**Kick-off: indoor camera quadcopter**

A hobby brand wants a ready-to-fly indoor quadcopter with a nose camera, for beginners who fly by the picture on their phone. We build it under contract, 30,000 a year. The brand takes the returns, so repairs at home matter.

**Must fit**
- The brand's flight pack: one 3.7 V, 500 mAh cell rated 25C, 14 g. The cell is 43 x 17.7 x 6.3 mm. Its end cap adds 10.7 mm and is 19.2 wide and 7 high. The connector is two-way, 2.0 mm pitch.
- The brand's 2.4 GHz transmitter, and a microSD card (15 x 11 x 1 mm).

**Targets**
- Within 150 x 150 mm and 65 mm high, for the carry case; at most 85 g with the pack.
- Five minutes' hover on one pack, at a mean draw of 19 W. It must still climb with the pack down to 3.2 V.
- With the sticks released it stays level and holds its height.
- Turning blades can't touch a wall or be reached by a finger from the side.
- If it ends upside down, it gets back on its feet unaided.
- It survives a 1.5 m drop onto a wooden floor.
- The view can be set before take-off from 30° above level to 50° below, and stays there. A 20 N fingertip push on the camera does no harm.
- Live 1080p video at 30 m indoors, also recorded on the card.
- Room temperature 10 to 35 °C. Radio approval for the EU and US.
- The owner changes the pack without tools, and worn rotor parts with simple hand tools.

**Cost:** US$30 ex works, without the pack.

**Our means:** a tool room with machining, board assembly lines, press work, plastic and rubber moulding, die casting, foam converting, ultrasonic welding, printing and hand assembly. Motor, optics, radio and fastener suppliers are close by.

The designer's answer:

Heights count from the seam between frame and canopy and are positive toward the feet. x runs across, y toward the tail.

**1. What one small pack allows**

The pack holds 3.7 V x 0.5 Ah = 1.85 Wh. At 19 W that lasts 5.8 minutes, so five minutes leave little reserve and every gram counts. I budget 69 g, or 17 g of lift a rotor; at the 85 g limit it would be 21 g.

The other cases are a climb at 3.2 V, a 1.5 m drop (0.069 kg x 9.81 x 1.5 = 1.0 J), a rotor blocked by carpet, and 20 N on the camera.

**2. Blades that may bump into furniture**

Each 44.4 mm propeller runs inside a 10 mm deep duct, with about 0.9 mm between tip and wall. An open bumper ring would keep walls away but let a finger in from the side.

The rotors stand 79.4 mm apart across and 85 mm along, which leaves a belly about 41 mm wide for pack and boards. The alternative is to fill the 150 mm square with four 75 mm ducts and 71 mm propellers. Torque for equal thrust grows with diameter. The hover's 1.4 A x 0.77 mN m/A = 1.1 mN m would become 1.7, against 1.9 available, with only about a tenth left to climb. Each rotor would then need a gear stage, and the body would cover part of the ducts.

**3. Cheap motors that also run backwards**

I choose 8.5 x 20 mm brushed coreless motors with direct drive. Brushless ones last longer, but need four three-phase controllers, and the US$30 aim speaks against them.

| Per rotor | Torque |
|---|---|
| Hover, 1.4 A | 1.1 mN m |
| Full throttle, 2.2 A | 1.7 mN m |
| Board's limit, 2.5 A | 1.9 mN m |

The limit is also the motor plug's rating. A blocked motor would draw about 6 A, so the controller holds it to 2.5 A and stops it after 0.3 s. All four at the limit plus the video supply draw 4 x 2.5 + 0.85 = 10.9 A; the cell is rated for 12.5 A. The pack's connector, a JST PH, has a catalogue rating of only 2 A, and a hover's 19 W / 3.2 V = 5.9 A on a nearly empty pack can scorch it beside the cell. Before release, pack and power plug must get a two-way connector rated for 5.9 A steadily and 10.9 A in bursts, and its heating is to be tested; the brand has to agree, since packs already sold would no longer fit.

Hover needs 0.00077 x 2,356 rad/s + 1.4 A x 0.56 ohm = 2.6 V a motor, so 14.6 W for four. The video supply gives 2.3 W more before losses, but the radio alone is rated 3.3 V x 0.8 A = 2.6 W, and at 73 g the motors would need some 15.9 W. So 19 W isn't shown yet: the video supply has to be worked out anew for the radio, and the hover's draw measured.

H-bridges reverse the motors, and that is how the aircraft turns itself over. One diagonal turns against the other.

**4. The motor as a leg**

Each motor stands in a cup on four spokes, and the bridge behind it is the foot. This puts the feet 19 mm below the ducts. The opening round each duct is then 2π x 23 x 19 = 2,750 mm², against 1,660 mm² of bore, so air escapes when it stands on the floor.

Thrust pulls the motor out of its cup. Polypropylene relaxes, so a press fit alone can't be trusted: two barbs also close 0.35 mm over the can's front edge.

**5. One frame to take the knocks**

Belly, ducts, spokes, cups and battery loops are one PP moulding, with duct walls about 1 mm thick. Ducts clipped to a separate belly would put a joint between each duct and the body, where a crash loads it. PP is tough and light.

The shape lets the mould open without slides. The belly is open under each loop, and each foot's bridge (4.5 mm) is narrower than the motor's bore.

**6. A quiet gyro next to a hot processor**

The two boards need about 2,080 and 1,970 mm². The belly offers some 3,200 mm² inside its walls at the seam, less what the ducts take, so I stack them.

- The flight board carries gyro, barometer, receiver and bridges. It floats on four silicone dampers, because the rotors shake at 375 Hz in a hover. Its motor sockets have about 0.9 mm of air or more in their belly windows.
- Open-cell foam covers the barometer against gusts.
- The video board is screwed down hard. Its 0.7 W processor heats a 0.5 mm aluminium spreader through a silicone pad. Air enters by a honeycomb in the belly and leaves by slots in the canopy and its open tail.
- Video goes out at 5 GHz, clear of the 2.4 GHz control. Its radio is a bought shielded module, which eases approval.

**7. A view that stays where it is set**

The camera turns on two 2 mm stubs held between frame and canopy. A servo would add mass and cost for something set before take-off. A rubber ring on each stub, 1.0 mm cord in a 0.85 mm gap, gives friction.

The camera weighs 2 g, about 5 mm ahead of the axis: 0.1 mN m. Friction is estimated at 6 mN m. The barrel stops in the canopy at 38° up and on the frame at 60° down.

A 20 N push on the barrel's end, 10.6 mm from the axis, against the lower stop at about 5.5 mm puts some 10 N on each stub. Bending is 10 N x 1.8 mm / 0.785 mm³ = 23 MPa; ABS yields at about 40 MPa. The sharp corner at the stub's root and an off-centre push add to the stress, so the root must be rounded and both worked out before release.

**8. Pack and card within reach**

The pack slides from the tail into four loops under the belly. Inside the body it would need a door and sit beside the warm boards. A sponge pad, squeezed from 4.4 to 2.8 mm, presses it into the loops.

The card enters through a funnel in the seam, 11.4 x 1.2 mm at its throat. Crown and fin tips share one height, so the aircraft lies level on its back while the pack is changed.

**9. Leads**

- Each motor's twisted pair runs along the inner spoke between two fingers.
- The power wires (1.6 mm) pass jaws 1.3 mm apart, which take the pull off the solder.
- The lead between the boards has a loop, so that the flight board can float.
- The camera's flat cable hangs in a loop that pays out with the tilt.

**Making, at 30,000 a year**

- Frame (PP), canopy and camera housing (ABS): injection moulded, drafted, no slides.
- Propellers (PA6): injection moulded in two hands, black in front and white behind. Three crush ribs in the bore grip the 1 mm shaft and absorb scatter.
- Boards (FR4): four layers, with machine-placed parts on one side only.
- Dampers: pressed silicone.
- Spreader: progressive stamping.
- Thermal pad and barometer foam: die cut. Battery pad: cut from bevelled strip.
- Bought: motors, connectors, camera module, radio, processor, barometer, card socket, aerials, rings, screws, power plug.

**Assembly, from the canopy's side unless stated**

1. Push the flight board, with its dampers and barometer foam, onto the frame's posts.
2. Slide the video board in from the tail and drop it over two dowels. Add pad and spreader, drive four screws, plug in the link from the tail.
3. Lay the camera, with its rings on, in its saddles and plug in its cable.
4. Press in the motors and plug them in from the belly. Press on the propellers with the motors supported.
5. Fit the canopy and drive four screws from the belly.
6. Wedge in the battery pad from the belly. Slide in the pack and fit the power plug from the tail.

For service, a propeller pulls off with the canopy on, once it is turned so that two blades straddle the canopy's rim. A worn motor is unplugged and pushed out over the barbs' sloping backs.

**Check against the brief**

| Target | Verdict |
|---|---|
| The brand's flight pack | Missed: there is room for it, but its connector is overloaded (section 1) |
| The brand's 2.4 GHz transmitter | Not shown: the flight board has a 2.4 GHz receiver, but the brand must give us the transmitter's protocol to match |
| 150 x 150 x 65 mm | Met: 130 x 135.6 x 55 mm |
| 85 g | Met: 69 g budgeted; the pieces may add up to 73 g |
| Five minutes, 19 W | To be tested: 5.8 minutes to empty if the draw is 19 W, which isn't shown yet |
| Climb at 3.2 V | To be tested: about 23 g a rotor estimated, 92 g in all |
| Holds level and height | To be tested |
| Blades guarded from the side | Met; they stay open from above and below |
| Rights itself | To be tested |
| 1.5 m drop | To be tested |
| View 30° up, 50° down | Met: 38° and 60°; holding friction to be tested |
| 20 N on the camera | To be tested: stubs calculated for plain bending only, stops and saddles not at all |
| Video at 30 m, card | Missed: the video board has yet to be drawn for its final processor and radio; range and recording are then to be tested |
| 10 to 35 °C | To be tested |
| Radio approval | To be tested |
| Pack and rotor parts changed at home | Pack: met, by hand. Rotor parts: they come out without opening the body; the forces are to be tested |
| US$30 | Not costed; served by brushed direct drive, a frame without slides and a hand-set camera |

**Weak spots I accept**

- Brushes wear out, hence the plug-in motors.
- Standing still, the video board lacks the rotors' wash, and a switch cuts it off at 75 °C. How long the picture lasts on the ground at 35 °C is open; if too short for setting the view, the spreader must grow.
- The canopy's rim overhangs the front ducts' bores by about 2 mm and costs some inlet.
- The pack has no guard circuit, so the controller must watch its voltage. Left plugged in after landing, a flat pack would drain on at up to 0.85 + 0.06 = 0.91 A and could catch fire when next charged. So the flight board must get a latching switch that cuts off its own and the video board's supply once the pack is down to 3.0 V with the rotors at rest, until a charged pack is plugged in. The motor bridges still leak up to 10 µA, or 7 mAh a month, so the leaflet tells the owner to unplug the pack after flying.
- A motor socket soldered in the wrong way round reverses its rotor, so the finished board's test must include each motor's sense.
- The video board must be redrawn for the processor and radio that we finally buy: their pads, supplies, aerial feed and heat path have to be worked out.

The model doesn't have the required changes yet: it still has the JST PH power connector and a video board not redrawn for the final processor and radio, and it lacks the latching switch and the rounded stub roots.

design.py (build123d, millimetres) builds the pieces and their assembly, and ends with product, the parts list, where each made piece names the folder of its shop programs. Its other words: bodies: what moves as one, the first standing still; joins: how the copies of a body hold; joints: a tree, each at 0 in the pose drawn; holds_by: the pair that keeps a setting, or hand, or load; stops: copies that meet at the end of a range; cables: drawn only; order: each copy with the way it comes from, and how far; show: about six seconds of the product at work; yearly: how many are made in a year; spec: the ratings, loads, sizes and flows of such a product; drives: what moves each axis; balances: it walks, flies, swims or balances. Part 1 of 2:

FILE: design.py
"""Indoor camera quadcopter with four ducted rotors. It lies on its canopy, belly up, nose toward -y."""

import math
from bisect import bisect
from functools import cache
from itertools import accumulate

from build123d import *


# Heights count from the seam between frame and canopy, and rise toward the feet.
SEAM = 26  # canopy's height, from its crown to the seam
DRAFT = 0.7
WALL = 0.9
LOW = (Align.CENTER, Align.CENTER, Align.MIN)
HIGH = (Align.CENTER, Align.CENTER, Align.MAX)

# Rotors: side, end, and the angle at which the propeller stands
ROTOR_X, ROTOR_Y = 39.7, 42.5
ROTORS = {"front left": (-1, -1, 42), "front right": (1, -1, 51), "rear left": (-1, 1, 51), "rear right": (1, 1, 0)}

# Ducts, spokes and struts
DUCT_H, DUCT_BORE_R, DUCT_R, DUCT_DRAFT = 10, 23, 24, 1.2
THROAT_Z, MOUTH_R, LIP_R, LIP_H = 3.6, 24.1, 25.3, 0.7
DUCT_BACK_R = 24.9  # the duct's wall inside the body
SPOKE_ANGLE, SPOKE_W, SPOKE_EDGE = 57, 1.2, 0.8
SPOKE_ROOT_LOW, SPOKE_LOW, SPOKE_WIDEST, SPOKE_TOP, SPOKE_BLEND = 6.3, 7.5, 9.4, 9.9, 0.9
STRUT_W, STRUT_H, STRUT_END = 1.4, 8.2, 38
PAD_ANGLES, PAD_H = (-7, 7), 0.7  # pads on a duct's rim, in degrees from the inner spoke
SWELL_ANGLES, SWELL_H = (-37, -16), 0.3
CLIP_ATS, CLIP_L, CLIP_GAP, CLIP_WALL, CLIP_H = (9.2, 12.2), 2.6, 1.5, 0.9, 2.6

# Motor cups with their feet
CUP_R, CUP_LOW, CUP_TOP = 5.3, 5.6, 13
CUP_BORE, CUP_DRAFT = 8.4, 0.6  # the bore closes on the can's rear end
GRIP_D, GRIP_W, GRIP_H, GRIP_ANGLES = 8.3, 0.6, 2.8, (-30, 30, 150, 210)  # crush ribs grip its front and spring the ring
BARB_R, BARB_Z, BARB_W = 3.9, 6.4, 2.4  # two barbs close over the can's front edge; a worn motor is pushed out over their 45 degree backs
FOOT_Z, FOOT_R, FOOT_CROWN, FOOT_T, FOOT_EDGE = 29, 5, 1.3, 1.1, 0.8
LEG_W, BRIDGE_W, LEG_BLEND = 5.2, 4.5, 1.6
LEDGE_R = 3.6  # the can stops on a ledge in each leg
DIMPLE_D, DIMPLE_DEEP, PIP_D = 3, 0.3, 1.2

# Belly: half width, nose and tail of its outline at the plate and at the seam
BELLY_Z, BELLY_T, BELLY_EDGE, END_R = 9, 1, 0.7, 36
BELLY_PLATE, BELLY_SEAM = (20.4, -43.3, 41), (20.8, -44.2, 41.4)
CEILING = BELLY_Z - BELLY_T
TAIL_BLEND = 3
NOTCH_W, NOTCH_Y, NOTCH_R = 13.2, -33.6, 1.5
SOCKETS = [(x, y) for y in (-7.5, 4.1) for x in (-14.3, 14.3)]
WINDOW_W, WINDOW_L = 5.2, 6
GUIDE_X, GUIDE_YS, GUIDE_SIZE = 19, (-12.2, -9.2, 6, 9), (0.8, 2, 0.6)
VENT_W, VENT_L, VENT_POINT, VENT_PITCH = 1.6, 2.7, 0.55, 2.7
# Rows of the honeycomb: y, first and last column (in pitches from the middle), length of the vents
VENT_ROWS = [
    (36.9, 0, 2, 2.2), (36.7, 3, 3, 1.8), (33.8, 0.5, 3.5, VENT_L), (30.1, 0, 4, VENT_L), (26.9, 0.5, 5.5, VENT_L),
    (23.6, 0, 5, VENT_L), (20.3, 1.5, 5.5, VENT_L), (17, 2, 5, VENT_L), (13.8, 4.5, 5.5, VENT_L), (-5.9, 3.5, 3.5, VENT_L),
    (-15.7, 5, 5, VENT_L), (-18.9, 4.5, 5.5, VENT_L), (-22.1, 5, 5, VENT_L), (-25.4, 4.5, 5.5, VENT_L),
    (-28.6, 2, 5, VENT_L), (-29.2, 1, 1, 4.2), (-31.9, 2.5, 3.5, VENT_L),
]

# Battery loops
LOOP_YS, LOOP_W, LOOP_SPAN, LOOP_H, LOOP_T, LOOP_WEB_H = (-22.3, -15.6, 5.1, 12), 2.8, 18.2, 6.5, 1, 4.5
# A strip of sponge in a deep pocket presses the cell into the loops. It is squeezed by a third, and its ramp faces the tail
BATTERY_PAD_Y, BATTERY_PAD_SIZE, BATTERY_PAD_RAMP = -8.5, (15, 9.8, 4.4), 3.2
BATTERY_PAD_SINK, BATTERY_PAD_PRESS, POCKET_WALL = 2.6, 0.6, 0.75

# Power lead's grip in the tail wall: two jaws squeeze both wires by a fifth
LEAD_X, LEAD_Z, JAW_GAP, JAW_T, JAW_Y = -9.4, 1.9, 1.3, 0.8, 38

# Body screws
SCREWS = [(side * x, y) for x, y in ((9.1, -39.3), (15, 31.2)) for side in (-1, 1)]
SCREW_D, SCREW_L, WELL_D, WELL_FLOOR = 1.6, 6, 3.4, 4.5
TUBE_D, BOSS_D, BOSS_TOP, BOSS_PLAY = 5.2, 3.2, 3.5, 0.3  # the canopy's bosses enter tubes in the frame
PILOT_D, PILOT_FLOOR = 1.2, -2.5  # the pilot widens from there by the draft

# Boards and their posts
POSTS = [(-13.6, -1.7), (13.6, -1.7), (0, -18.9), (0, 19)]
POST_D, POST_PILOT, BOARD_SCREW_D, BOARD_SCREW_L, BOARD_HOLE = 2.8, 0.95, 1.4, 6, 1.8
LEAD_IN = 0.3
VIDEO_HALF = 19.4
DOWELS = [(side * VIDEO_HALF, POSTS[0][1]) for side in (-1, 1)]  # on the side walls: they enter notches in the video board and the heat spreader
DOWEL_D, DOWEL_TIP, DOWEL_NOTCH = 1.6, -2.2, 1.8
FLIGHT_Z, FLIGHT_T, BOARD_CORNER = 4.2, 0.8, 1
FLIGHT_OUTLINE = [(18, -27), (18, 24), (11, 27), (11, 30.5), (-11, 30.5), (-11, 27), (-18, 24), (-18, -27), (-13.5, -32.2),
                  (-9.4, -32.2), (-7.6, -30.3), (7.6, -30.3), (9.4, -32.2), (13.5, -32.2)]  # cut back at the nose, where the camera swings
VIDEO_Z, VIDEO_T = 0.8, 1
VIDEO_OUTLINE = [(VIDEO_HALF, -25), (VIDEO_HALF, 23), (-VIDEO_HALF, 23), (-VIDEO_HALF, -25), (-16, -28.5), (16, -28.5)]
VIDEO_FACE = VIDEO_Z - VIDEO_T
DAMPER_D, DAMPER_WAIST, DAMPER_NOSE, DAMPER_RELIEF, DAMPER_SQUEEZE = 5, 4, 3.8, 3.2, 0.2
SOCKET_SIZE, SOCKET_PITCH, PLUG_HEAD = (3.2, 4.25, 4.2), 1.25, 1.1  # Molex PicoBlade, two ways
SOCKET_TURNS = [0 if y < 0 else 180 for _, y in SOCKETS]  # pin 1 of each socket faces the middle, and its key sets the motor's sense
PLUG_PRESS = 0.04  # plugs are that much wider than what they enter
BAROMETER_AT, BAROMETER_SIZE, FOAM_SIZE = (5.5, 0.2), (2, 2.5, 1), (5, 5, 3)
FOAM_SQUEEZE = 0.5
POWER_PADS, LINK_PADS = [(-9, 28), (-6, 28)], [(4 + 1.6 * k, 28.5) for k in range(4)]
AERIAL_AT, AERIAL_L, AERIAL_D, AERIAL_RISE = (-13.4, -29.9), 31, 0.6, 14
PROCESSOR_AT, PROCESSOR_SIZE = (0, -5), (8, 8, 0.9)
RADIO_AT, RADIO_SIZE, WHIP_AT, WHIP_L = (-10.5, 9.5), (12.2, 12.9, 1.9), (-13, 20), 13
CARD_AT, CARD_SOCKET_SIZE, CARD_SIZE = (12.9, 9.5), (11.4, 12, 1.4), (15, 11, 1)  # microSD
FLEX_SOCKET_AT, FLEX_SOCKET_SIZE, FLEX_WAYS, FLEX_PITCH, FLEX_GRIP = (0, -24.8), (10.8, 4.3, 6.05), 15, 0.5, 3  # Molex 502231, upright
LINK_AT, LINK_SIZE, LINK_TONGUE, LINK_PITCH = (7.5, 20.2), (6, 4.25, 2.9), (4.8, 1.9), 1  # JST SH, four ways
THERMAL_PAD_SIZE, THERMAL_PAD_SQUEEZE, PAD_CORNER = (8, 8, 1.5), 0.25, 1
SPREADER_T, SPREADER_R, SPREADER_W, SPREADER_YS, SPREADER_FOOT_W, SPREADER_SPAN = 0.5, 0.5, 17, (-15, 7), 5.4, 2 * VIDEO_HALF
SPREADER_STEP_X, SPREADER_CORNERS = 10.2, (1.5, 1, 0.5)  # corners of the plate, of the feet, and between them
SPREADER_RISE = PROCESSOR_SIZE[2] + THERMAL_PAD_SIZE[2] - THERMAL_PAD_SQUEEZE

# Canopy: y, half width at the rim, height, fullness of the arch
CANOPY_ROWS = [(-33.7, 20.2, 13.5, 3), (-24, 20.9, 21, 2.8), (-10, 21.4, SEAM, 2.8), (5, 21.4, 25, 2.8), (20, 21, 21, 3), (31, 19, 17, 3.2), (41, 15.6, 14, 3.5), (52, 13, 11.4, 3.5)]
CANOPY_NOSE, CANOPY_WALL, CANOPY_DRAFT = 10.5, 1, 1.5
TRANSOM_Y, TRANSOM_SLOPE = 39.6, 1.2  # the tail is cut off aslant and lets the cooling air out
FIN_LINE, FIN_T, FIN_ROOT, FIN_TIP = [(7, 30), (9.6, 49), (14.3, 60.2)], 1.1, (30, -16), (55, -SEAM)
WING = [(9.8, 49), (14.3, 60.1), (15.8, 60.1), (15.4, 41), (9.8, 41)]
GILL_XS, GILL_W, GILLS = (-6.4, -3.2, 0, 3.2, 6.4), 1.6, [(-20.5, 7), (18, 12)]  # y and length

# A funnel in the seam leads the microSD card to its socket. Its floor is the top of a closed scoop, where a nail grips the card
CARD_Z = VIDEO_FACE - CARD_SOCKET_SIZE[2] / 2
THROAT_W, THROAT_H, FUNNEL_FLARE, FUNNEL_RISE = 11.4, 1.2, 35, 1
SILL_X, SCOOP_X, LINTEL_X = 18.9, 20.1, 19.6

# Camera: tilt counts from level toward the canopy
PIVOT_Y, TILT, TILT_UP, TILT_DOWN = -35.7, 35, 38, -60
HOUSING_W, HOUSING_H, HOUSING_L, HOUSING_R, HOUSING_WALL = 12.8, 12.4, 3.4, 3.2, 1.1
BARREL_D, BARREL_END = 12, 10.6
MODULE_W, MODULE_L, LENS_D, LENS_END = 8.5, 2.3, 8.2, 9.4
LENS_SEAT_L, LENS_SEAT_END, GLUE_GAP = 2.9, 7.8, 0.06
KEY_D, STUB_D, STUB_END = 1.5, 2, 8.6
CLOCK_Y, CLOCK_W, CLOCK_PLAY = 3.3, 0.9, 0.04  # four ribs bear near the module's corners and keep the horizon level
RING_CORD, RING_SEAT_D, RING_SEAT_W, STUB_PLAY = 1, 3.7, 1.15, 0.3  # friction rings in the saddles
SADDLE_X, SADDLE_Y = 8.7, -33.3
HOOD_Y, BROW_Z = -38, -7.5  # tilted up, the barrel lands in a brow under the canopy's hood
LIP_Y, LIP_ARCH = -31.4, [(3.8, 7.3), (6.8, 5.6)]  # tilted down, it lands on an arched lip behind the notch

# Motors
MOTOR_D, MOTOR_L, SHAFT_D, SHAFT_OUT, MOTOR_Z = 8.5, 20, 1, 5, 6.6
CAN_BORE_R, MAGNET_R, MOTOR_TUBE_R, BUSH_R, BUSH_L, TUBE_END, CAP_T = 3.85, 3.1, 1.25, 0.9, 1.5, -14.5, 1
COMMUTATOR_R, BRUSH_Z = 1, -17.6
MOTOR_KT, MOTOR_AMPS = 0.00077, 2.5  # N m an ampere, and the current to which the flight board holds each motor

# Propellers: radius of each station, offset and height of its trailing and leading edge, and its thickness
PROP_R, BLADES, TRAILING_T, CAMBER = 22.2, 4, 0.2, 0.04
WEDGE_T, WEDGE_L = 0.65, 0.8  # the melt needs that wall up to the short wedge of the trailing edge
STATIONS = [(3, -3, 4.9, 3, 2.7, 1), (5.5, -3.2, 4.9, 3.9, 2.5, 0.95), (8.5, -3.4, 4.9, 4.4, 2.5, 0.85), (12, -3.6, 4.8, 3.9, 2.6, 0.8), (17, -4.1, 4.6, 2.2, 3.1, 0.75), (22.5, -4.9, 4.5, -0.6, 3.6, 0.7)]
HUB_R, HUB_WALL, HUB_TOP, HUB_SHOULDER, HUB_TIP = 5.3, 0.7, 5.2, 1.9, 0.2
# The shaft stops on the bore's floor. Three crush ribs centre and grip it, and take up the moulding's scatter and the nylon's swelling
HUB_BOSS_D, HUB_BORE, HUB_RIBS, HUB_GRIP_D, HUB_GRIP_W, HUB_GRIP_L = 2.8, 1.1, 3, 0.9, 0.3, 2.5

# Battery and power plug
CELL_W, CELL_T, CELL_YS = 17.7, 6.3, (-28.4, 14.7)
CELL_Z = BELLY_Z + LOOP_H - CELL_T
CELL_CAP_SIZE, CELL_RIB_W, CELL_RIB_H = (19.2, 10.7, 6.6), 4.1, 0.4
CONNECTOR_SIZE, CONNECTOR_PITCH = (5.8, 8, 4.5), 2  # JST PH, two ways
PLUG_YS, PLUG_W, PLUG_T, PLUG_NECK = (29.8, 38.5, 45.8), 7.8, 6, (6.2, 4.6)
LEAD_START = PLUG_YS[2] - 1.3  # the lead begins to bend in the plug's soft neck
POWER_Z = CELL_Z + CELL_CAP_SIZE[2] / 2
MOTOR_WIRE, POWER_WIRE, LINK_WIRE, FLEX_T = 0.8, 1.6, 0.7, 0.3


def lean(height, draft=DRAFT):
    """How far a drafted wall of that height leans."""
    return abs(height) * math.tan(math.radians(draft))


def pillar(x, y, d, free, root):
    """A drafted round post or core pin, d across at its free end."""
    plane = Plane((x, y, free), z_dir=(0, 0, root - free))
    return Solid.make_cone(d / 2, d / 2 + lean(root - free), abs(root - free), plane)


def peg(x, y, d, tip, root, lead_in):
    """A drafted post that hangs from the belly, its tip chamfered."""
    with BuildPart() as post:
        add(pillar(x, y, d, tip, root))
        chamfer(post.edges().group_by(Axis.Z)[0], lead_in)
    return post.part


def rib(xs, ys, free, root):
    """A drafted block, of those sizes at its free end."""
    centre, more = (sum(xs) / 2, sum(ys) / 2), 2 * lean(root - free)
    rims = [Wire.make_rect(abs(xs[1] - xs[0]) + grow, abs(ys[1] - ys[0]) + grow, Plane((*centre, z))) for z, grow in ((free, 0), (root, more))]
    return Solid.make_loft(rims, ruled=True)


def duct_place(side, end):
    """A duct's own frame, its x along the outer spoke."""
    angle = math.radians(SPOKE_ANGLE)
    return Location((side * ROTOR_X, end * ROTOR_Y, 0), (0, 0, math.degrees(math.atan2(end * math.sin(angle), side * math.cos(angle)))))


def sight(tilt):
    """The camera's own frame at that tilt, its z along the line of sight."""
    return Location((0, PIVOT_Y, 0), (90 + tilt, 0, 0))


def barrel():
    return pillar(0, 0, BARREL_D - 2 * lean(BARREL_END - HOUSING_L), BARREL_END, HOUSING_L)


DUCTS = [duct_place(side, end) for side, end, _ in ROTORS.values()]


# ---------------------------------------------------------------- frame

def belly_outline(half, nose, tail, inset, z):
    half, nose, tail = half - inset, nose + inset, tail - inset
    sag = END_R - math.sqrt(END_R**2 - half**2)
    with BuildSketch(Plane.XY.offset(z)) as outline:
        with BuildLine():
            front = ThreePointArc((-half, nose + sag), (0, nose), (half, nose + sag))
            rear = ThreePointArc((half, tail - sag), (0, tail), (-half, tail - sag))
            Line(front @ 1, rear @ 0)
            Line(rear @ 1, front @ 0)
        make_face()
    return outline.sketch.face()


def tub(inset, top):
    """The belly's body, or what lies a depth inside it."""
    upper = [low + (high - low) * top / BELLY_Z for low, high in zip(BELLY_SEAM, BELLY_PLATE)]
    return Solid.make_loft([belly_outline(*BELLY_SEAM, inset, 0).outer_wire(), belly_outline(*upper, inset, top).outer_wire()], ruled=True)


@cache
def duct_body():
    """The duct's outside, flared to a lip at the inlet."""
    with BuildPart() as duct:
        with BuildSketch(Plane.XZ):
            with BuildLine():
                wall = Line((DUCT_R, DUCT_H), (DUCT_R + lean(DUCT_H - THROAT_Z, DUCT_DRAFT), THROAT_Z))
                TangentArc(wall @ 1, (LIP_R, LIP_H), tangent=wall % 1)
                Polyline((LIP_R, LIP_H), (LIP_R, 0), (0, 0), (0, DUCT_H), wall @ 0)
            make_face()
        revolve()
        fillet(duct.edges().group_by(Axis.Z)[-1], 0.35)
    return duct.part


@cache
def duct_bore():
    with BuildPart() as bore:
        with BuildSketch(Plane.XZ):
            with BuildLine():
                wall = Line((DUCT_BORE_R, SPOKE_WIDEST), (DUCT_BORE_R + lean(SPOKE_WIDEST - THROAT_Z, DUCT_DRAFT), THROAT_Z))
                TangentArc(wall @ 1, (MOUTH_R, 0), tangent=wall % 1)
                Polyline((MOUTH_R, 0), (0, 0), (0, DUCT_H + 1), (DUCT_BORE_R + 0.3, DUCT_H + 1), wall @ 0)
            make_face()
        revolve()
    return bore.part


@cache
def cup_bore():
    """The motor's seat, and the room for its leads under the bridge."""
    rear, under = MOTOR_Z + MOTOR_L, FOOT_Z - FOOT_T
    with BuildPart() as bore:
        with BuildSketch(Plane.YZ):
            with BuildLine():
                arch = ThreePointArc((-LEDGE_R, under - FOOT_CROWN / 2), (0, under), (LEDGE_R, under - FOOT_CROWN / 2))
                Polyline(arch @ 1, (LEDGE_R, rear), (CUP_R, rear), (CUP_R, 0), (-CUP_R, 0), (-CUP_R, rear), (-LEDGE_R, rear), arch @ 0)
            make_face()
        extrude(amount=CUP_R, both=True)
        Cone(CUP_BORE / 2 + lean(rear, CUP_DRAFT), CUP_BORE / 2 - lean(FOOT_Z - rear, CUP_DRAFT), FOOT_Z, align=LOW, mode=Mode.INTERSECT)
        for angle in GRIP_ANGLES:
            with BuildSketch(Plane.XZ.rotated((0, 0, angle))):
                Polygon((GRIP_D / 2, CUP_TOP - GRIP_H), (CUP_R, CUP_LOW - GRIP_H), (CUP_R, FOOT_Z), (GRIP_D / 2, FOOT_Z), align=None)
            extrude(amount=GRIP_W / 2, both=True, mode=Mode.SUBTRACT)
    return bore.part


def across_barbs(*profile):
    """What a profile sweeps round a cup's axis, within the width of its two barbs."""
    with BuildPart() as pair:
        with BuildSketch(Plane.XZ):
            Polygon(*profile, align=None)
        revolve()
        add(rib((-2 * CUP_R, 2 * CUP_R), (-BARB_W / 2, BARB_W / 2), CUP_LOW, FOOT_Z), mode=Mode.INTERSECT)
    return pair.part


@cache
def motor_cup():
    """A ring with two legs, joined by a crowned bridge that is the aircraft's foot."""
    with BuildPart() as cup:
        with BuildSketch(Plane.XZ):
            Polygon((0, CUP_LOW), (CUP_R - 0.05, CUP_LOW), (CUP_R, SPOKE_WIDEST), (FOOT_R, FOOT_Z), (0, FOOT_Z), align=None)
        revolve()
        with BuildSketch(Plane.YZ) as crown:
            with BuildLine():
                arch = ThreePointArc((-CUP_R, FOOT_Z - FOOT_CROWN), (0, FOOT_Z), (CUP_R, FOOT_Z - FOOT_CROWN))
                Polyline(arch @ 1, (CUP_R, FOOT_Z + 1), (-CUP_R, FOOT_Z + 1), arch @ 0)
            make_face()
        extrude(amount=CUP_R, both=True, mode=Mode.SUBTRACT)
        fillet(cup.edges().filter_by(GeomType.BSPLINE), FOOT_EDGE)
        with BuildSketch(Plane.XZ) as windows:
            Polygon((LEG_W / 2, CUP_TOP), (2 * CUP_R, CUP_TOP), (2 * CUP_R, FOOT_Z + 1), (BRIDGE_W / 2, FOOT_Z + 1), align=None)
            fillet(windows.vertices().group_by(Axis.Y)[0].sort_by(Axis.X)[0], LEG_BLEND)
            mirror(about=Plane.YZ)
        extrude(amount=2 * CUP_R, both=True, mode=Mode.SUBTRACT)
        with Locations((0, 0, FOOT_Z - DIMPLE_DEEP)):
            Cone(DIMPLE_D / 2 - 0.4, DIMPLE_D / 2 + 0.1, DIMPLE_DEEP + 0.1, align=LOW, mode=Mode.SUBTRACT)
            Cylinder(PIP_D / 2, DIMPLE_DEEP, align=LOW)  # what is left of the gate
        add(cup_bore(), mode=Mode.SUBTRACT)
        with Locations((0, 0, CUP_LOW)):  # lead-in for the can
            Cone(CUP_BORE / 2 + 0.35, CUP_BORE / 2, 0.7, align=LOW, mode=Mode.SUBTRACT)
        root = CUP_BORE / 2 + 0.25
        add(across_barbs((root, CUP_LOW), (root + 0.3, CUP_LOW), (root + 0.3, BARB_Z + 1), (BARB_R, BARB_Z + 1), (BARB_R, BARB_Z - 0.05)))
        add(across_barbs((BARB_R - 0.1, BARB_Z - 0.1), (root, BARB_Z + root - BARB_R), (root + lean(CUP_TOP - BARB_Z), CUP_TOP + 1), (BARB_R - 0.1, CUP_TOP + 1)), mode=Mode.SUBTRACT)
    return cup.part


def spoke_section(x, wider, low):
    half, edge = SPOKE_W / 2 + wider, SPOKE_EDGE / 2 + wider
    top = Edge.make_three_point_arc((x, -half, SPOKE_WIDEST), (x, 0, SPOKE_TOP), (x, half, SPOKE_WIDEST))
    return Wire([top, *Wire.make_polygon([top @ 1, (x, edge, low), (x, -edge, low), top @ 0], close=False).edges()])


@cache
def spoke():
    """Deepest at the cup, and blended into cup and duct."""
    ends = [(CUP_R - 0.45 + SPOKE_BLEND, -1, SPOKE_ROOT_LOW), (DUCT_BORE_R + 0.15 - SPOKE_BLEND, 1, SPOKE_LOW)]
    turns = [math.radians(angle) for angle in (0, 20, 40, 60, 80)]
    with BuildPart() as bar:
        add(Solid.make_loft([spoke_section(x, 0, low) for x, _, low in ends], ruled=True))
        for x, way, low in ends:
            add(Solid.make_loft([spoke_section(x + way * SPOKE_BLEND * math.sin(turn), SPOKE_BLEND * (1 - math.cos(turn)), low) for turn in turns]))
    return bar.part


def rim_pad(angles, height):
    with BuildPart() as pad:
        with BuildSketch(Plane.XZ.rotated((0, 0, 180 + angles[0]))):
            Polygon((DUCT_BORE_R + 0.15, DUCT_H - 0.4), (DUCT_R - 0.1, DUCT_H - 0.4), (DUCT_R - 0.1, DUCT_H + height), (DUCT_BORE_R + 0.15, DUCT_H + height), align=None)
        revolve(revolution_arc=angles[1] - angles[0])
    return pad.part


@cache
def spider(side):
    """The cup on its four spokes, with the rim pad and the two staggered fingers that carry the motor's leads."""
    with BuildPart() as part:
        add(motor_cup())
        with PolarLocations(0, 4):
            add(spoke())
        for at, way in zip(CLIP_ATS, (side, -side)):
            with BuildSketch(Plane.YZ.offset(-at)):
                inner, outer, floor, top = way * CLIP_GAP / 2, way * (CLIP_GAP / 2 + CLIP_WALL), SPOKE_TOP + 0.2, SPOKE_WIDEST + CLIP_H
                Polygon((0, SPOKE_WIDEST), (outer, SPOKE_WIDEST), (outer, top), (inner, top), (inner, floor), (0, floor), align=None)
            extrude(amount=CLIP_L / 2, both=True)
        add(rim_pad(PAD_ANGLES, PAD_H))
    return part.part


def tail_blend():
    """The round between a rear duct and the belly's tail, on the +x side."""
    duct, tail = Vector(ROTOR_X, ROTOR_Y), Vector(0, BELLY_PLATE[2] - END_R)
    a, b, way = DUCT_R + TAIL_BLEND, END_R + TAIL_BLEND, tail - duct
    turn = math.degrees(math.acos((a**2 + way.length**2 - b**2) / (2 * a * way.length)))
    centre = duct + way.normalized().rotate(Axis.Z, -turn) * a
    corners = [centre, centre + (tail - centre).normalized() * (TAIL_BLEND + 0.6), centre + Vector(2, -2) * TAIL_BLEND, centre + (duct - centre).normalized() * (TAIL_BLEND + 0.6)]
    with BuildPart() as blend:
        with BuildSketch():
            Polygon(*[(p.X, p.Y) for p in corners], align=None)
        extrude(amount=STRUT_H, dir=(0, 0, 1))
        with Locations(centre):
            Cone(TAIL_BLEND - 0.5, TAIL_BLEND - 0.05, STRUT_H, align=LOW, mode=Mode.SUBTRACT)
    return blend.part


def saddles():
    """Seats for the camera's stubs and their friction rings, half in the frame and half in the canopy."""
    with BuildPart() as seats:
        with Locations(Location((0, PIVOT_Y, 0), (0, 90, 0))):
            Cylinder(RING_SEAT_D / 2, NOTCH_W + 2 * RING_SEAT_W)
            Cylinder((STUB_D + STUB_PLAY) / 2, 2 * SADDLE_X + 1)
    return seats.part


def camera_notch():
    """The camera's room between the frame's cheeks."""
    return rib((-NOTCH_W / 2, NOTCH_W / 2), (BELLY_SEAM[1] - 2, SADDLE_Y + 0.5), CEILING, 0)


def card_plan(x, wider, z):
    """The funnel's outline from x outward, or what lies a width outside it."""
    y, slope, far = CARD_AT[1], math.tan(math.radians(FUNNEL_FLARE)), SCOOP_X + 3
    half = [(at, THROAT_W / 2 + wider + slope * (at - SILL_X)) for at in (x, far)]
    return Wire.make_polygon([(at, y + width, z) for at, width in half] + [(at, y - width, z) for at, width in half[::-1]])


def card_funnel(headroom=0.0):
    """The card's way through the seam. The canopy's part of it is open toward the frame."""
    floor, roof, far = CARD_Z - THROAT_H / 2, CARD_Z + THROAT_H / 2 + headroom, SCOOP_X + 3
    with BuildPart() as funnel:
        with BuildSketch(Plane.XZ.offset(-CARD_AT[1])):
            Polygon((SILL_X - 0.1, floor), (SCOOP_X - FUNNEL_RISE, floor), (SCOOP_X, floor - FUNNEL_RISE), (far, floor - FUNNEL_RISE), (far, roof + FUNNEL_RISE),
                    (LINTEL_X + 0.3 + FUNNEL_RISE, roof + FUNNEL_RISE), (LINTEL_X + 0.3, roof), (SILL_X - 0.1, roof), align=None)
        extrude(amount=THROAT_W, both=True)
        extrude(Face(card_plan(SILL_X - 0.1, 0, 0)), SEAM, both=True, mode=Mode.INTERSECT)
    return funnel.part


def card_scoop(inset=0.0, top=CARD_Z - THROAT_H / 2 - FUNNEL_RISE):
    """The flute in the canopy's side under the funnel, or what lies a depth outside it."""
    draft = lean(SEAM + top)
    return Solid.make_loft([card_plan(SCOOP_X - inset, inset, top), card_plan(SCOOP_X - inset - draft, inset + draft, -SEAM)], ruled=True)


def battery_pocket(wall, floor, top):
    """The pocket for the battery's pad, or what lies a wall outside it."""
    half_x, half_y = ((size - BATTERY_PAD_PRESS) / 2 + wall for size in BATTERY_PAD_SIZE[:2])
    return rib((-half_x, half_x), (BATTERY_PAD_Y - half_y, BATTERY_PAD_Y + half_y), floor - wall, top)


def lead_slot():
    """The power lead's way through the tail wall"""
    return rib((LEAD_X - JAW_GAP / 2 + 0.05, LEAD_X + JAW_GAP / 2 - 0.05), (JAW_Y, BELLY_SEAM[2] + 1), 2 * LEAD_Z, -1)


def loop_cores():
    """The room under each battery loop, which goes on through the belly"""
    with BuildPart() as cores:
        for y in LOOP_YS:
            with BuildSketch(Plane.XZ.offset(-y)) as room:
                half, top = LOOP_SPAN / 2, BELLY_Z + LOOP_H
                Polygon((-half - 0.1, CEILING), (half + 0.1, CEILING), (half, top), (-half, top), align=None)
                fillet(room.vertices().group_by(Axis.Y)[-1], 0.5)
            extrude(amount=LOOP_W / 2 + 0.15, both=True)
    return cores.part


@cache
def belly_room():
    """The hollow of the belly, less the tubes, posts, cheeks and ribs that stand in it"""
    with BuildPart() as room:
        add(tub(WALL, CEILING))
        with Locations(*DUCTS):
            Cone(DUCT_BACK_R, DUCT_BACK_R + lean(CEILING), CEILING, align=LOW, mode=Mode.SUBTRACT)
        for x, y in SCREWS:
            side = math.copysign(1, x)
            web = rib((x - 2.4 * side, x + 1.8 * side), (y, y - 6), 0, CEILING) if y < 0 else rib((x, x + 6 * side), (y - 1.8, y + 2.4), 0, CEILING)
            add([pillar(x, y, TUBE_D, 0, CEILING), web], mode=Mode.SUBTRACT)
        for side in (-1, 1):
            add(rib((side * (NOTCH_W / 2 - 0.2), side * SADDLE_X), (BELLY_SEAM[1], SADDLE_Y), 0, CEILING), mode=Mode.SUBTRACT)
        for side in (-1, 1):
            add(rib((LEAD_X + side * JAW_GAP / 2, LEAD_X + side * (JAW_GAP / 2 + JAW_T)), (JAW_Y, BELLY_SEAM[2]), 0, CEILING), mode=Mode.SUBTRACT)
        add(battery_pocket(POCKET_WALL, BELLY_Z - BATTERY_PAD_SINK, CEILING), mode=Mode.SUBTRACT)
        add([peg(x, y, POST_D, VIDEO_Z, CEILING, LEAD_IN) for x, y in POSTS], mode=Mode.SUBTRACT)
    return room.part


def belly_openings():
    """Honeycomb, socket windows and the camera's notch."""
    with BuildSketch(Plane.XY.offset(CEILING)) as holes:
        for y, first, last, length in VENT_ROWS:
            columns = {side * (first + k) * VENT_PITCH for k in range(int(last - first) + 1) for side in (-1, 1)}
            flank = length / 2 - VENT_POINT
            with Locations(*[(x, y) for x in sorted(columns)]):
                Polygon((0, -length / 2), (VENT_W / 2, -flank), (VENT_W / 2, flank), (0, length / 2), (-VENT_W / 2, flank), (-VENT_W / 2, -flank), align=None)
        with Locations(*SOCKETS):
            RectangleRounded(WINDOW_W, WINDOW_L, 0.4)
        with Locations((0, NOTCH_Y)):
            RectangleRounded(NOTCH_W, 14, NOTCH_R, align=(Align.CENTER, Align.MAX))
    return holes.sketch


def camera_lip():
    """An arch from cheek to cheek that stiffens the notch's end"""
    with BuildPart() as lip:
        with BuildSketch(Plane.XZ.offset(-LIP_Y)):
            half = [*LIP_ARCH, (LIP_ARCH[-1][0], CEILING)]
            Polygon(*half, *[(-x, z) for x, z in half[::-1]], align=None)
        extrude(amount=LIP_Y - NOTCH_Y + NOTCH_R)
        extrude(belly_openings(), CEILING, dir=(0, 0, -1), mode=Mode.SUBTRACT)
    return lip.part


def battery_loops():
    """Four loops, tied in pairs by low side walls."""
    outer = LOOP_SPAN / 2 + LOOP_T
    with BuildPart() as loop:
        add(rib((-outer, outer), (-LOOP_W / 2, LOOP_W / 2), BELLY_Z + LOOP_H + LOOP_T, BELLY_Z))
        fillet(loop.edges().filter_by(Axis.Y).group_by(Axis.Z)[-1], 1.2)
    with BuildPart() as loops:
        with Locations(*[(0, y) for y in LOOP_YS]):
            add(loop.part)
        add([rib((side * (LOOP_SPAN / 2 + 0.2), side * (outer - 0.05)), pair, BELLY_Z + LOOP_WEB_H, BELLY_Z) for side in (-1, 1) for pair in (LOOP_YS[:2], LOOP_YS[2:])])
    return loops.part


def screw_hole():
    """A well for the screw's head, and under it the socket for the canopy's boss."""
    well, socket, shank = WELL_D / 2, (BOSS_D + BOSS_PLAY) / 2, SCREW_D / 2 + 0.1
    with BuildPart() as hole:
        with BuildSketch(Plane.XZ):
            Polygon((0, 0), (socket + 0.3, 0), (socket + lean(BOSS_TOP), 0.3), (socket, BOSS_TOP), (shank, BOSS_TOP), (shank, WELL_FLOOR), (well, WELL_FLOOR), (well + lean(BELLY_Z - WELL_FLOOR), BELLY_Z), (0, BELLY_Z), align=None)
        revolve()
    return hole.part


@cache
def make_frame():
    blend = tail_blend()
    with BuildPart() as frame:
        add(tub(0, BELLY_Z))
        fillet(frame.edges().group_by(Axis.Z)[-1], BELLY_EDGE)
        add([blend, blend.mirror(Plane.YZ)])
        with Locations(*DUCTS):
            add([duct_body(), rib((-STRUT_END, -DUCT_BORE_R), (-STRUT_W / 2, STRUT_W / 2), STRUT_H, 0)])
            add(duct_bore(), mode=Mode.SUBTRACT)
        add([belly_room(), camera_notch(), saddles(), lead_slot()], mode=Mode.SUBTRACT)
        add([peg(x, y, DOWEL_D, DOWEL_TIP, CEILING, 0.5) for x, y in DOWELS])
        lintel = [CARD_AT[1] + side * THROAT_W / 2 for side in (-1, 1)]
        add(rib((LINTEL_X, LINTEL_X + 0.6), lintel, CARD_Z + THROAT_H / 2, CEILING))
        add(card_funnel(), mode=Mode.SUBTRACT)
        add(camera_lip())
        add(sight(TILT_DOWN) * barrel(), mode=Mode.SUBTRACT)
        add(battery_pocket(0, BELLY_Z - BATTERY_PAD_SINK, BELLY_Z), mode=Mode.SUBTRACT)
        with Locations(*SCREWS):
            add(screw_hole(), mode=Mode.SUBTRACT)
        # the pilots of the side posts come out between the socket windows
        add([pillar(x, y, POST_PILOT, BELLY_Z if x else CEILING, VIDEO_Z) for x, y in POSTS], mode=Mode.SUBTRACT)
        with Locations(*[(x, y, VIDEO_Z) for x, y in POSTS]):  # lead-in for the screws
            Cone(BOARD_SCREW_D / 2 + 0.05, POST_PILOT / 2, LEAD_IN, align=LOW, mode=Mode.SUBTRACT)
        add(battery_loops())
        add(loop_cores(), mode=Mode.SUBTRACT)
        with Locations(*[(side * GUIDE_X, y, BELLY_Z) for side in (-1, 1) for y in GUIDE_YS]):  # ribs beside the socket windows
            Box(*GUIDE_SIZE, align=LOW)
        for duct, (side, end, _) in zip(DUCTS, ROTORS.values()):
            add(duct * spider(side))
            if end > 0:  # a rear duct's rim swells where it joins the belly
                add(duct * rim_pad(sorted(side * angle for angle in SWELL_ANGLES), SWELL_H))
        extrude(belly_openings(), BELLY_T, dir=(0, 0, 1), mode=Mode.SUBTRACT)
    return frame.part


# ---------------------------------------------------------------- canopy

def arch(y, half, high, fullness, base):
    """The canopy's section at y: a full arch from the rim, leaning in by the draft."""
    slope = min(math.tan(math.radians(CANOPY_DRAFT)) * (high + base), 0.5 * half)
    fine = []
    for k in range(401):
        turn = k * math.pi / 400
        rise = abs(math.sin(turn)) ** (2 / fullness) if 0 < k < 400 else 0
        fine.append(Vector((half - slope * rise) * math.copysign(abs(math.cos(turn)) ** (2 / fullness), math.cos(turn)), y, base - (high + base) * rise))
    along = [0, *accumulate((b - a).length for a, b in zip(fine, fine[1:]))]
    spots = [(bisect(along, s := along[-1] * k / 12) - 1, s) for k in range(1, 12)]
    points = [fine[0], *(fine[i] + (fine[i + 1] - fine[i]) * ((s - along[i]) / (along[i + 1] - along[i])) for i, s in spots), fine[-1]]
    ways = [Vector(-slope, 0, way * (high + base)).normalized() * (along[-1] / 12) for way in (-1, 1)]
    curve = Edge.make_spline(points, ways, parameters=list(range(13)), scale=False)
    return Wire([curve, Edge.make_line(fine[-1], fine[0])])


def even_steps(rows, count):
    """Rows at even steps on curves that pass through the given ones and never overshoot them."""
    steps = [math.hypot(b[0] - a[0], max(abs(b[1] - a[1]), abs(b[2] - a[2]))) for a, b in zip(rows, rows[1:])]
    rates = [[(v - u) / h for u, v in zip(a, b)] for a, b, h in zip(rows, rows[1:], steps)]
    slopes = [rates[0], *([2 * p * q / (p + q) if p * q > 0 else 0 for p, q in zip(a, b)] for a, b in zip(rates, rates[1:])), rates[-1]]
    out = []
    for i in range(count):
        s, k = i * sum(steps) / (count - 1), 0
        while k < len(steps) - 1 and s > steps[k]:
            s, k = s - steps[k], k + 1
        t, h = s / steps[k], steps[k]
        weights = ((1 + 2 * t) * (1 - t) ** 2, t * (1 - t) ** 2 * h, t * t * (3 - 2 * t), t * t * (t - 1) * h)
        out.append([sum(w * v for w, v in zip(weights, values)) for values in zip(rows[k], slopes[k], rows[k + 1], slopes[k + 1])])
    return out


@cache
def canopy_body(inset=0.0):
    """The canopy's outside, or what lies a depth inside it; that runs on past the rim and the tail."""
    rows = []
    for k, (y, half, high, fullness) in enumerate(CANOPY_ROWS):
        a, b = CANOPY_ROWS[max(k - 1, 0)], CANOPY_ROWS[min(k + 1, len(CANOPY_ROWS) - 1)]
        thick = [inset * math.hypot(1, (b[i] - a[i]) / (b[0] - a[0])) for i in (1, 2)]
        rows.append((y + inset * (b[0] == y), half - thick[0], high - thick[1], fullness))
    y, half, high, fullness = rows[0]
    nose = [(y - (CANOPY_NOSE - inset) * math.sqrt(1 - f * f), half * f, high * f, fullness) for f in (0.2, 0.3, 0.4, 0.5, 0.6, 0.7, 0.8, 0.9)]
    return Solid.make_loft([arch(*row, 0.5 * bool(inset)) for row in even_steps(nose + rows, 28)])


def transom_z(y):
    return -TRANSOM_SLOPE * (y - TRANSOM_Y)


def beyond_rim(reach=70):
    """All that lies on the frame's side of the canopy's rim and slanted tail."""
    with BuildPart() as beyond:
        with BuildSketch(Plane.YZ):
            Polygon((-reach, 0), (TRANSOM_Y, 0), (reach, transom_z(reach)), (reach, reach), (-reach, reach), align=None)
        extrude(amount=reach, both=True)
    return beyond.part


def fin():
    """The +x tail fin, with the web that ties it to the canopy's side."""
    rims = []
    for z in (-SEAM, -5):
        half = FIN_T / 2 + lean(z + SEAM)
        with BuildLine(Plane.XY.offset(z)) as rim:
            inner, outer = [ThreePointArc(*[(x + side * half, y + (half - FIN_T / 2) * (k - 1)) for k, (x, y) in enumerate(FIN_LINE)]) for side in (-1, 1)]
            Line(inner @ 0, outer @ 0)
            Line(inner @ 1, outer @ 1)
        rims.append(Wire(rim.line.edges()))
    with BuildPart() as blade:
        add(Solid.make_loft(rims, ruled=True))
        with BuildSketch(Plane.YZ):  # swept leading edge
            Polygon((FIN_ROOT[0] - 2, FIN_ROOT[1] + 0.8), (FIN_ROOT[0] - 2, -SEAM), FIN_TIP, align=None)
        extrude(amount=ROTOR_X, both=True, mode=Mode.SUBTRACT)
        web = Face(Wire.make_polygon([(x, y, transom_z(y) + 0.3) for x, y in WING]))
        extrude(web, 0.3 + CANOPY_WALL * math.hypot(1, TRANSOM_SLOPE), dir=(0, 0, -1))
        with Locations((0, 0, -SEAM)):
            Box(4 * ROTOR_X, 4 * ROTOR_Y, 2, align=HIGH, mode=Mode.SUBTRACT)
    return blade.part


def camera_bay(back=HOOD_Y):
    """The camera's room in the canopy, open through the nose."""
    return rib((-NOTCH_W / 2, NOTCH_W / 2), (BELLY_SEAM[1] - 2, back), -SEAM * 0.6, 0)


@cache
def make_canopy():
    deep, blade = -SEAM * 0.7, fin()
    with BuildPart() as room:  # the hollow, less bosses, cheeks and brow
        add(canopy_body(CANOPY_WALL))
        inside = [pillar(x, y, BOSS_D, BOSS_TOP, deep) for x, y in SCREWS]
        inside += [rib((side * (NOTCH_W / 2 - 0.2), side * SADDLE_X), (BELLY_SEAM[1], SADDLE_Y), 0, deep) - camera_bay(SADDLE_Y + 0.5) for side in (-1, 1)]
        inside.append(rib((-NOTCH_W / 2 - WALL, NOTCH_W / 2 + WALL), (HOOD_Y - 0.3, HOOD_Y + CANOPY_WALL), BROW_Z, deep))
        inside.append(card_scoop(SCOOP_X - SILL_X, VIDEO_FACE - 0.2))
        add(inside, mode=Mode.SUBTRACT)
    with BuildPart() as canopy:
        add(canopy_body())
        add([blade, blade.mirror(Plane.YZ)])
        add(beyond_rim(), mode=Mode.SUBTRACT)
        add(room.part, mode=Mode.SUBTRACT)
        add([camera_bay(), sight(TILT_UP) * barrel(), saddles()], mode=Mode.SUBTRACT)
        add(card_funnel(headroom=1) + card_scoop(), mode=Mode.SUBTRACT)
        for x, y in SCREWS:
            with BuildPart() as boss:
                add(pillar(x, y, BOSS_D, BOSS_TOP, 0))
                chamfer(boss.edges().group_by(Axis.Z)[-1], 0.3)
        add([pillar(x, y, PILOT_D, PILOT_FLOOR, BOSS_TOP) for x, y in SCREWS], mode=Mode.SUBTRACT)
        with BuildSketch(Plane.XY.offset(-SEAM / 2)):  # gills before and behind the heat spreader
            for y, length in GILLS:
                with Locations(*[(x, y) for x in GILL_XS]):
                    SlotOverall(length, GILL_W, rotation=90)
        extrude(amount=-SEAM, mode=Mode.SUBTRACT)
    return canopy.part


# ---------------------------------------------------------------- propellers

def camber_point(station, share):
    """The point of a blade's mean line at that share of the chord from the leading edge."""
    r, trail_y, trail_z, lead_y, lead_z, _ = station
    bow = 4 * CAMBER * (lead_y - trail_y) * share * (1 - share)
    return Vector(r, lead_y + (trail_y - lead_y) * share, lead_z + (trail_z - lead_z) * share - bow)


def blade_section(station):
    """An aerofoil: round at the nose, thickest at a third of the chord, and running out in a wedge to a thin trailing edge."""
    thickest, wedge = station[-1], 1 - WEDGE_L / (station[3] - station[1])
    nose = [(wedge * (1 - math.cos(turn)) / 3, thickest * math.sin(turn)) for turn in (math.radians(angle) for angle in range(0, 91, 15))]
    body = [(wedge * (1 + 2 * k / 4) / 3, thickest - (thickest - WEDGE_T) * (k / 4) ** 2) for k in range(1, 5)]
    edges, ends = [], []
    for side in (1, -1):
        *points, end = [camber_point(station, share) + Vector(0, 0, side * thick / 2) for share, thick in (*nose, *body, (1, TRAILING_T))]
        edges += [Edge.make_spline(points, parameters=[math.sqrt(share / wedge) for share, _ in (*nose, *body)]), Edge.make_line(points[-1], end)]
        ends.append(end)
    return Wire([*edges, Edge.make_line(*ends)])


@cache
def make_propeller_ccw():
    """Turns counter-clockwise as seen from the belly."""
    with BuildPart() as blade:
        add(Solid.make_loft([blade_section(station) for station in STATIONS]))
        Cylinder(PROP_R, 2 * HUB_TOP, align=LOW, mode=Mode.INTERSECT)
        Cylinder(HUB_R - HUB_WALL / 2, 2 * HUB_TOP, align=LOW, mode=Mode.SUBTRACT)
    with BuildPart() as propeller:
        with BuildSketch(Plane.XZ):  # a domed bell before the motor's nose, with the shaft's boss inside
            with BuildLine():
                floor, boss, inner, bore = MOTOR_Z - SHAFT_OUT, HUB_BOSS_D / 2, HUB_R - HUB_WALL, HUB_BORE / 2
                RadiusArc((boss, HUB_TIP), (HUB_R, HUB_SHOULDER), -HUB_R)
                Polyline((HUB_R, HUB_SHOULDER), (HUB_R, HUB_TOP), (inner, HUB_TOP), (inner - 0.06, HUB_SHOULDER + 0.3))
                RadiusArc((inner - 0.06, HUB_SHOULDER + 0.3), (boss + 0.5, HUB_TIP + 0.85), inner)
                Polyline((boss + 0.5, HUB_TIP + 0.85), (boss + 0.06, HUB_TIP + 1.2), (boss, HUB_TOP), (bore + LEAD_IN, HUB_TOP), (bore, HUB_TOP - LEAD_IN),
                         (bore, floor), (0, floor), (0, HUB_TIP), (boss, HUB_TIP))
            make_face()
        revolve()
        for k in range(HUB_RIBS):  # crush ribs, each with a lead-in
            with BuildSketch(Plane.XZ.rotated((0, 0, 360 * k / HUB_RIBS))):
                Polygon((HUB_GRIP_D / 2, floor), (bore + 0.1, floor), (bore + 0.1, HUB_TOP - LEAD_IN), (HUB_GRIP_D / 2, floor + HUB_GRIP_L), align=None)
            extrude(amount=HUB_GRIP_W / 2, both=True)
        with PolarLocations(0, BLADES):
            add(blade.part)
    return propeller.part


def make_propeller_cw():
    with BuildPart() as propeller:
        add(make_propeller_ccw())
        mirror(about=Plane.XZ, mode=Mode.REPLACE)
    return propeller.part


# ---------------------------------------------------------------- camera (z along the line of sight, origin on the pivot)

def make_camera_housing():
    with BuildPart() as housing:
        with BuildSketch():
            RectangleRounded(HOUSING_W, HOUSING_H, HOUSING_R)
        extrude(amount=HOUSING_L, taper=DRAFT)
        add(barrel())
        fillet(housing.edges().group_by(Axis.Z)[-1], 0.3)
        with BuildSketch():  # open back, with a rib behind each stub, and four that clock the module
            RectangleRounded(HOUSING_W - 2 * HOUSING_WALL, HOUSING_H - 2 * HOUSING_WALL, HOUSING_R - HOUSING_WALL)
            with Locations((-HOUSING_W / 2, 0), (HOUSING_W / 2, 0)):
                Rectangle(HOUSING_W - MODULE_W - 0.2, KEY_D + 0.1, mode=Mode.SUBTRACT)
            with GridLocations(HOUSING_W, 2 * CLOCK_Y, 2, 2):
                Rectangle(HOUSING_W - MODULE_W - 2 * CLOCK_PLAY, CLOCK_W, mode=Mode.SUBTRACT)
        extrude(amount=MODULE_L, taper=DRAFT, mode=Mode.SUBTRACT)
        with BuildSketch(Plane.XZ.offset(CLOCK_Y), Plane.XZ.offset(-CLOCK_Y)):  # their lead-ins
            Polygon((-MODULE_W / 2 - 0.4, 0), (MODULE_W / 2 + 0.4, 0), (MODULE_W / 2, 0.7), (-MODULE_W / 2, 0.7), align=None)
        extrude(amount=CLOCK_W / 2 + 0.05, both=True, mode=Mode.SUBTRACT)
        with BuildSketch(Plane.XZ):  # lens seat with its lead-in, and the hood
            seat = LENS_D / 2 + GLUE_GAP
            Polygon((0, MODULE_L), (seat + 0.3, MODULE_L), (seat + 0.1, MODULE_L + 0.3), (seat, LENS_SEAT_END - LENS_SEAT_L), (seat, LENS_SEAT_END), (BARREL_D / 2 - HOUSING_WALL, BARREL_END), (0, BARREL_END), align=None)
        revolve(mode=Mode.SUBTRACT)
        with BuildPart() as stubs:
            for d, start in ((KEY_D, MODULE_W / 2 + 0.1), (STUB_D, HOUSING_W / 2 - HOUSING_WALL + 0.1)):
                with BuildSketch(Plane.YZ.offset(start)):
                    Circle(d / 2)
                extrude(amount=STUB_END - start)
            chamfer(stubs.edges().group_by(Axis.X)[-1], 0.3)
            mirror(about=Plane.YZ)
    return housing.part


def make_camera_module():
    with BuildPart() as module:
        Box(MODULE_W, MODULE_W, MODULE_L, align=LOW)
        Cylinder(LENS_D / 2, LENS_END, align=LOW)
        chamfer(module.edges().group_by(Axis.Z)[-1], 0.4)
        with Locations((0, 0, LENS_END - 0.5)):  # front glass
            Cone(1.8, 3, 0.5, align=LOW, mode=Mode.SUBTRACT)
    return module.part


def make_camera_stiffener():
    with BuildPart() as stiffener:
        Box(MODULE_W - 1.8, MODULE_W - 1.8, 0.2, align=HIGH)
    return stiffener.part


def make_friction_ring():
    with BuildPart() as ring:
        Torus((STUB_D + RING_CORD) / 2, RING_CORD / 2)
    return ring.part


# ---------------------------------------------------------------- coreless motor (front face on z = 0, shaft toward +z)

def make_motor_can():
    with BuildPart() as can:
        Cylinder(MOTOR_D / 2, MOTOR_L, align=HIGH)
        fillet(can.edges().group_by(Axis.Z)[-1], 0.4)
        with Locations((0, 0, CAN_BORE_R - MOTOR_D / 2)):
            Cylinder(CAN_BORE_R, MOTOR_L, align=HIGH, mode=Mode.SUBTRACT)
        with Locations((0, 0, 0.5)):  # bearing nose and central tube
            Cylinder(1.5, 2.5, align=HIGH)
            Cylinder(MOTOR_TUBE_R, 0.5 - TUBE_END, align=HIGH)
            Cylinder(BUSH_R, 0.5 - TUBE_END, align=HIGH, mode=Mode.SUBTRACT)
        with Locations((0, 0, -MOTOR_L)), PolarLocations(CAN_BORE_R - 0.1, 2, 25):  # crimps that hold the end cap
            Box(0.7, 1, 0.4, align=LOW)
    return can.part


def make_motor_magnet():
    with BuildPart() as magnet:
        with BuildSketch(Plane.XY.offset(TUBE_END)):
            Circle(MAGNET_R)
            Circle(MOTOR_TUBE_R, mode=Mode.SUBTRACT)
        extrude(amount=-TUBE_END - 2)
    return magnet.part


def make_motor_bush():
    with BuildPart() as bush:
        Cylinder(BUSH_R, BUSH_L, align=LOW)
        Hole(SHAFT_D / 2 + 0.02)
    return bush.part


def make_motor_end_cap():
    with BuildPart() as cap:
        with Locations((0, 0, -MOTOR_L)):
            Cylinder(CAN_BORE_R, CAP_T, align=LOW)
            with PolarLocations(CAN_BORE_R, 2, 25):
                Box(1.1, 1.1, 0.4, align=LOW, mode=Mode.SUBTRACT)
        with Locations((2.4, COMMUTATOR_R + 0.5, BRUSH_Z + 0.4), (-2.4, -COMMUTATOR_R - 0.5, BRUSH_Z + 0.4)):  # brush posts
            Box(1, 0.8, MOTOR_L + BRUSH_Z, align=HIGH)
    return cap.part


def make_motor_brush():
    with BuildPart() as brush:
        with Locations((1, COMMUTATOR_R + 0.05, BRUSH_Z)):
            Box(3.8, 0.1, 0.8)
    return brush.part


def make_motor_shaft():
    with BuildPart() as shaft:
        with Locations((0, 0, SHAFT_OUT)):
            Cylinder(SHAFT_D / 2, SHAFT_OUT + MOTOR_L - CAP_T - 0.05, align=HIGH)
        chamfer(shaft.edges().filter_by(GeomType.CIRCLE), 0.1)
    return shaft.part

def make_motor_winding():
    """The cup winding on its commutator."""
    inner, outer, disc, bore = MAGNET_R + 0.2, CAN_BORE_R - 0.2, TUBE_END - 0.2, SHAFT_D / 2
    with BuildPart() as winding:
        with BuildSketch(Plane.XZ):
            Polygon((bore, disc), (bore, BRUSH_Z - 0.7), (COMMUTATOR_R, BRUSH_Z - 0.7), (COMMUTATOR_R, disc - 0.9), (outer, disc - 0.9), (outer, -1.2), (inner, -1.2), (inner, disc), align=None)
        revolve()
    return winding.part


# ---------------------------------------------------------------- boards and what they carry

def on_video(x, y):
    """The video board lies face down: a place on the aircraft, in the board's own coordinates."""
    return (-x, y)


def make_flight_board():
    with BuildPart() as board:
        with BuildSketch() as outline:
            Polygon(*FLIGHT_OUTLINE, align=None)
            fillet(outline.vertices(), BOARD_CORNER)
            with Locations(*POSTS):
                Circle(DAMPER_WAIST / 2, mode=Mode.SUBTRACT)
        extrude(amount=FLIGHT_T)
    return board.part


def make_video_board():
    with BuildPart() as board:
        with BuildSketch() as outline:
            Polygon(*VIDEO_OUTLINE, align=None)
            fillet(outline.vertices(), BOARD_CORNER)
            with Locations(*[on_video(*post) for post in POSTS]):
                Circle(BOARD_HOLE / 2, mode=Mode.SUBTRACT)
            with Locations(*DOWELS):
                Circle(DOWEL_NOTCH / 2, mode=Mode.SUBTRACT)
        extrude(amount=VIDEO_T)
    return board.part


def make_damper():
    """A sleeve on a post; origin on the flight board's underside. Its pointed end goes through the board, which buttons into its waist.
    Its bore is flared and relieved where the post enters, and tapers as the post does, so that it touches only when it is home."""
    low, high, outer, waist = VIDEO_Z - FLIGHT_Z - DAMPER_SQUEEZE, CEILING - FLIGHT_Z + DAMPER_SQUEEZE, DAMPER_D / 2, DAMPER_WAIST / 2
    seat_top, relief = FLIGHT_T + 0.4, DAMPER_RELIEF / 2
    with BuildPart() as damper:
        with BuildSketch(Plane.XZ):
            Polygon((POST_D / 2, low), (DAMPER_NOSE / 2, low), (outer, low / 2), (outer, 0), (waist, 0), (waist, FLIGHT_T), (outer, FLIGHT_T), (outer, high), (relief + LEAD_IN, high),
                    (relief, high - 2 * LEAD_IN), (relief, seat_top + LEAD_IN), (POST_D / 2 + lean(seat_top - low), seat_top), align=None)
        revolve()
    return damper.part


def block(size):
    with BuildPart() as part:
        Box(*size, align=LOW)
    return part.part


def soft_pad(size):
    with BuildPart() as pad:
        with BuildSketch():
            RectangleRounded(size[0], size[1], PAD_CORNER)
        extrude(amount=size[2])
    return pad.part


def make_barometer():
    return block(BAROMETER_SIZE)


def make_barometer_foam():
    return soft_pad(FOAM_SIZE)


def make_image_processor():
    return block(PROCESSOR_SIZE)


def make_thermal_pad():
    return soft_pad(THERMAL_PAD_SIZE)


def make_heat_spreader():
    """A plate over the image processor, on two stepped feet; origin between the side posts."""
    t, step, tip, rise, post = SPREADER_T, SPREADER_STEP_X, SPREADER_SPAN / 2, SPREADER_RISE, POSTS[1]
    with BuildPart() as spreader:
        with BuildSketch(Plane.XZ) as side:
            Polygon((0, rise), (step - t, rise), (step - t, 0), (tip, 0), (tip, t), (step, t), (step, rise + t), (0, rise + t), align=None)
            for corners, radius in ((((step - t, rise), (step, t)), SPREADER_R), (((step - t, 0), (step, rise + t)), SPREADER_R + t)):
                fillet([v for v in side.vertices() if any(math.dist((v.X, v.Y), c) < 0.01 for c in corners)], radius)
            mirror(about=Plane.YZ)
        extrude(amount=SPREADER_SPAN, both=True)
        with BuildSketch() as plan:
            with Locations((0, sum(SPREADER_YS) / 2 - post[1])):
                RectangleRounded(SPREADER_W, SPREADER_YS[1] - SPREADER_YS[0], SPREADER_CORNERS[0])
            RectangleRounded(SPREADER_SPAN, SPREADER_FOOT_W, SPREADER_CORNERS[1])
            fillet([v for v in plan.vertices() if math.isclose(abs(v.Y), SPREADER_FOOT_W / 2) and math.isclose(abs(v.X), SPREADER_W / 2)], SPREADER_CORNERS[2])
            with Locations((-post[0], 0), (post[0], 0)):
                Circle(BOARD_HOLE / 2, mode=Mode.SUBTRACT)
            with Locations((-tip, 0), (tip, 0)):
                Circle(DOWEL_NOTCH / 2, mode=Mode.SUBTRACT)
        extrude(amount=rise + t, mode=Mode.INTERSECT)
    return spreader.part


def make_radio_module():
    with BuildPart() as radio:
        Box(RADIO_SIZE[0], RADIO_SIZE[1], 0.6, align=LOW)
        Box(RADIO_SIZE[0] - 1, RADIO_SIZE[1] - 1.6, RADIO_SIZE[2], align=LOW)  # shield can
        fillet(radio.edges().group_by(Axis.Z)[-1], 0.3)
    return radio.part


def flare(mouth, size, lead_in):
    """The lead-in to an oblong opening in that plane, whose z points into the opening."""
    return Solid.make_loft([Wire.make_rect(size[0] + 2 * lead_in, size[1] + 2 * lead_in, mouth), Wire.make_rect(*size, mouth.offset(2 * lead_in))], ruled=True)


def make_card_socket():
    """Takes a microSD card from -x."""
    (length, _, height), slot = CARD_SOCKET_SIZE, (CARD_SIZE[1] + 0.2, CARD_SIZE[2])
    with BuildPart() as socket:
        Box(*CARD_SOCKET_SIZE, align=LOW)
        with Locations((-0.4, 0, height / 2)):
            Box(length, *slot, mode=Mode.SUBTRACT)
        add(flare(Plane((-length / 2, 0, height / 2), x_dir=(0, 1, 0), z_dir=(1, 0, 0)), slot, 0.15), mode=Mode.SUBTRACT)
    return socket.part


def make_flex_socket():
    """Takes the flat cable from above."""
    height, slot = FLEX_SOCKET_SIZE[2], ((FLEX_WAYS + 1) * FLEX_PITCH + 0.1, FLEX_T + 0.2)
    with BuildPart() as socket:
        Box(*FLEX_SOCKET_SIZE, align=LOW)
        with Locations((0, 0, height)):
            Box(*slot, FLEX_GRIP, align=HIGH, mode=Mode.SUBTRACT)
        add(flare(Plane((0, 0, height), x_dir=(1, 0, 0), z_dir=(0, 0, -1)), slot, 0.4), mode=Mode.SUBTRACT)
    return socket.part


def link_tongue(press=0.0):
    """The part of the link's plug that enters its socket, with a key at each side."""
    with BuildPart() as tongue:
        with Locations((0, LINK_SIZE[1] / 2, LINK_SIZE[2] / 2)):
            Box(LINK_TONGUE[0] + press, 3, LINK_TONGUE[1], align=(Align.CENTER, Align.MAX, Align.CENTER))
            Box(LINK_TONGUE[0] + 0.5, 3, 0.6, align=(Align.CENTER, Align.MAX, Align.MAX))
    return tongue.part
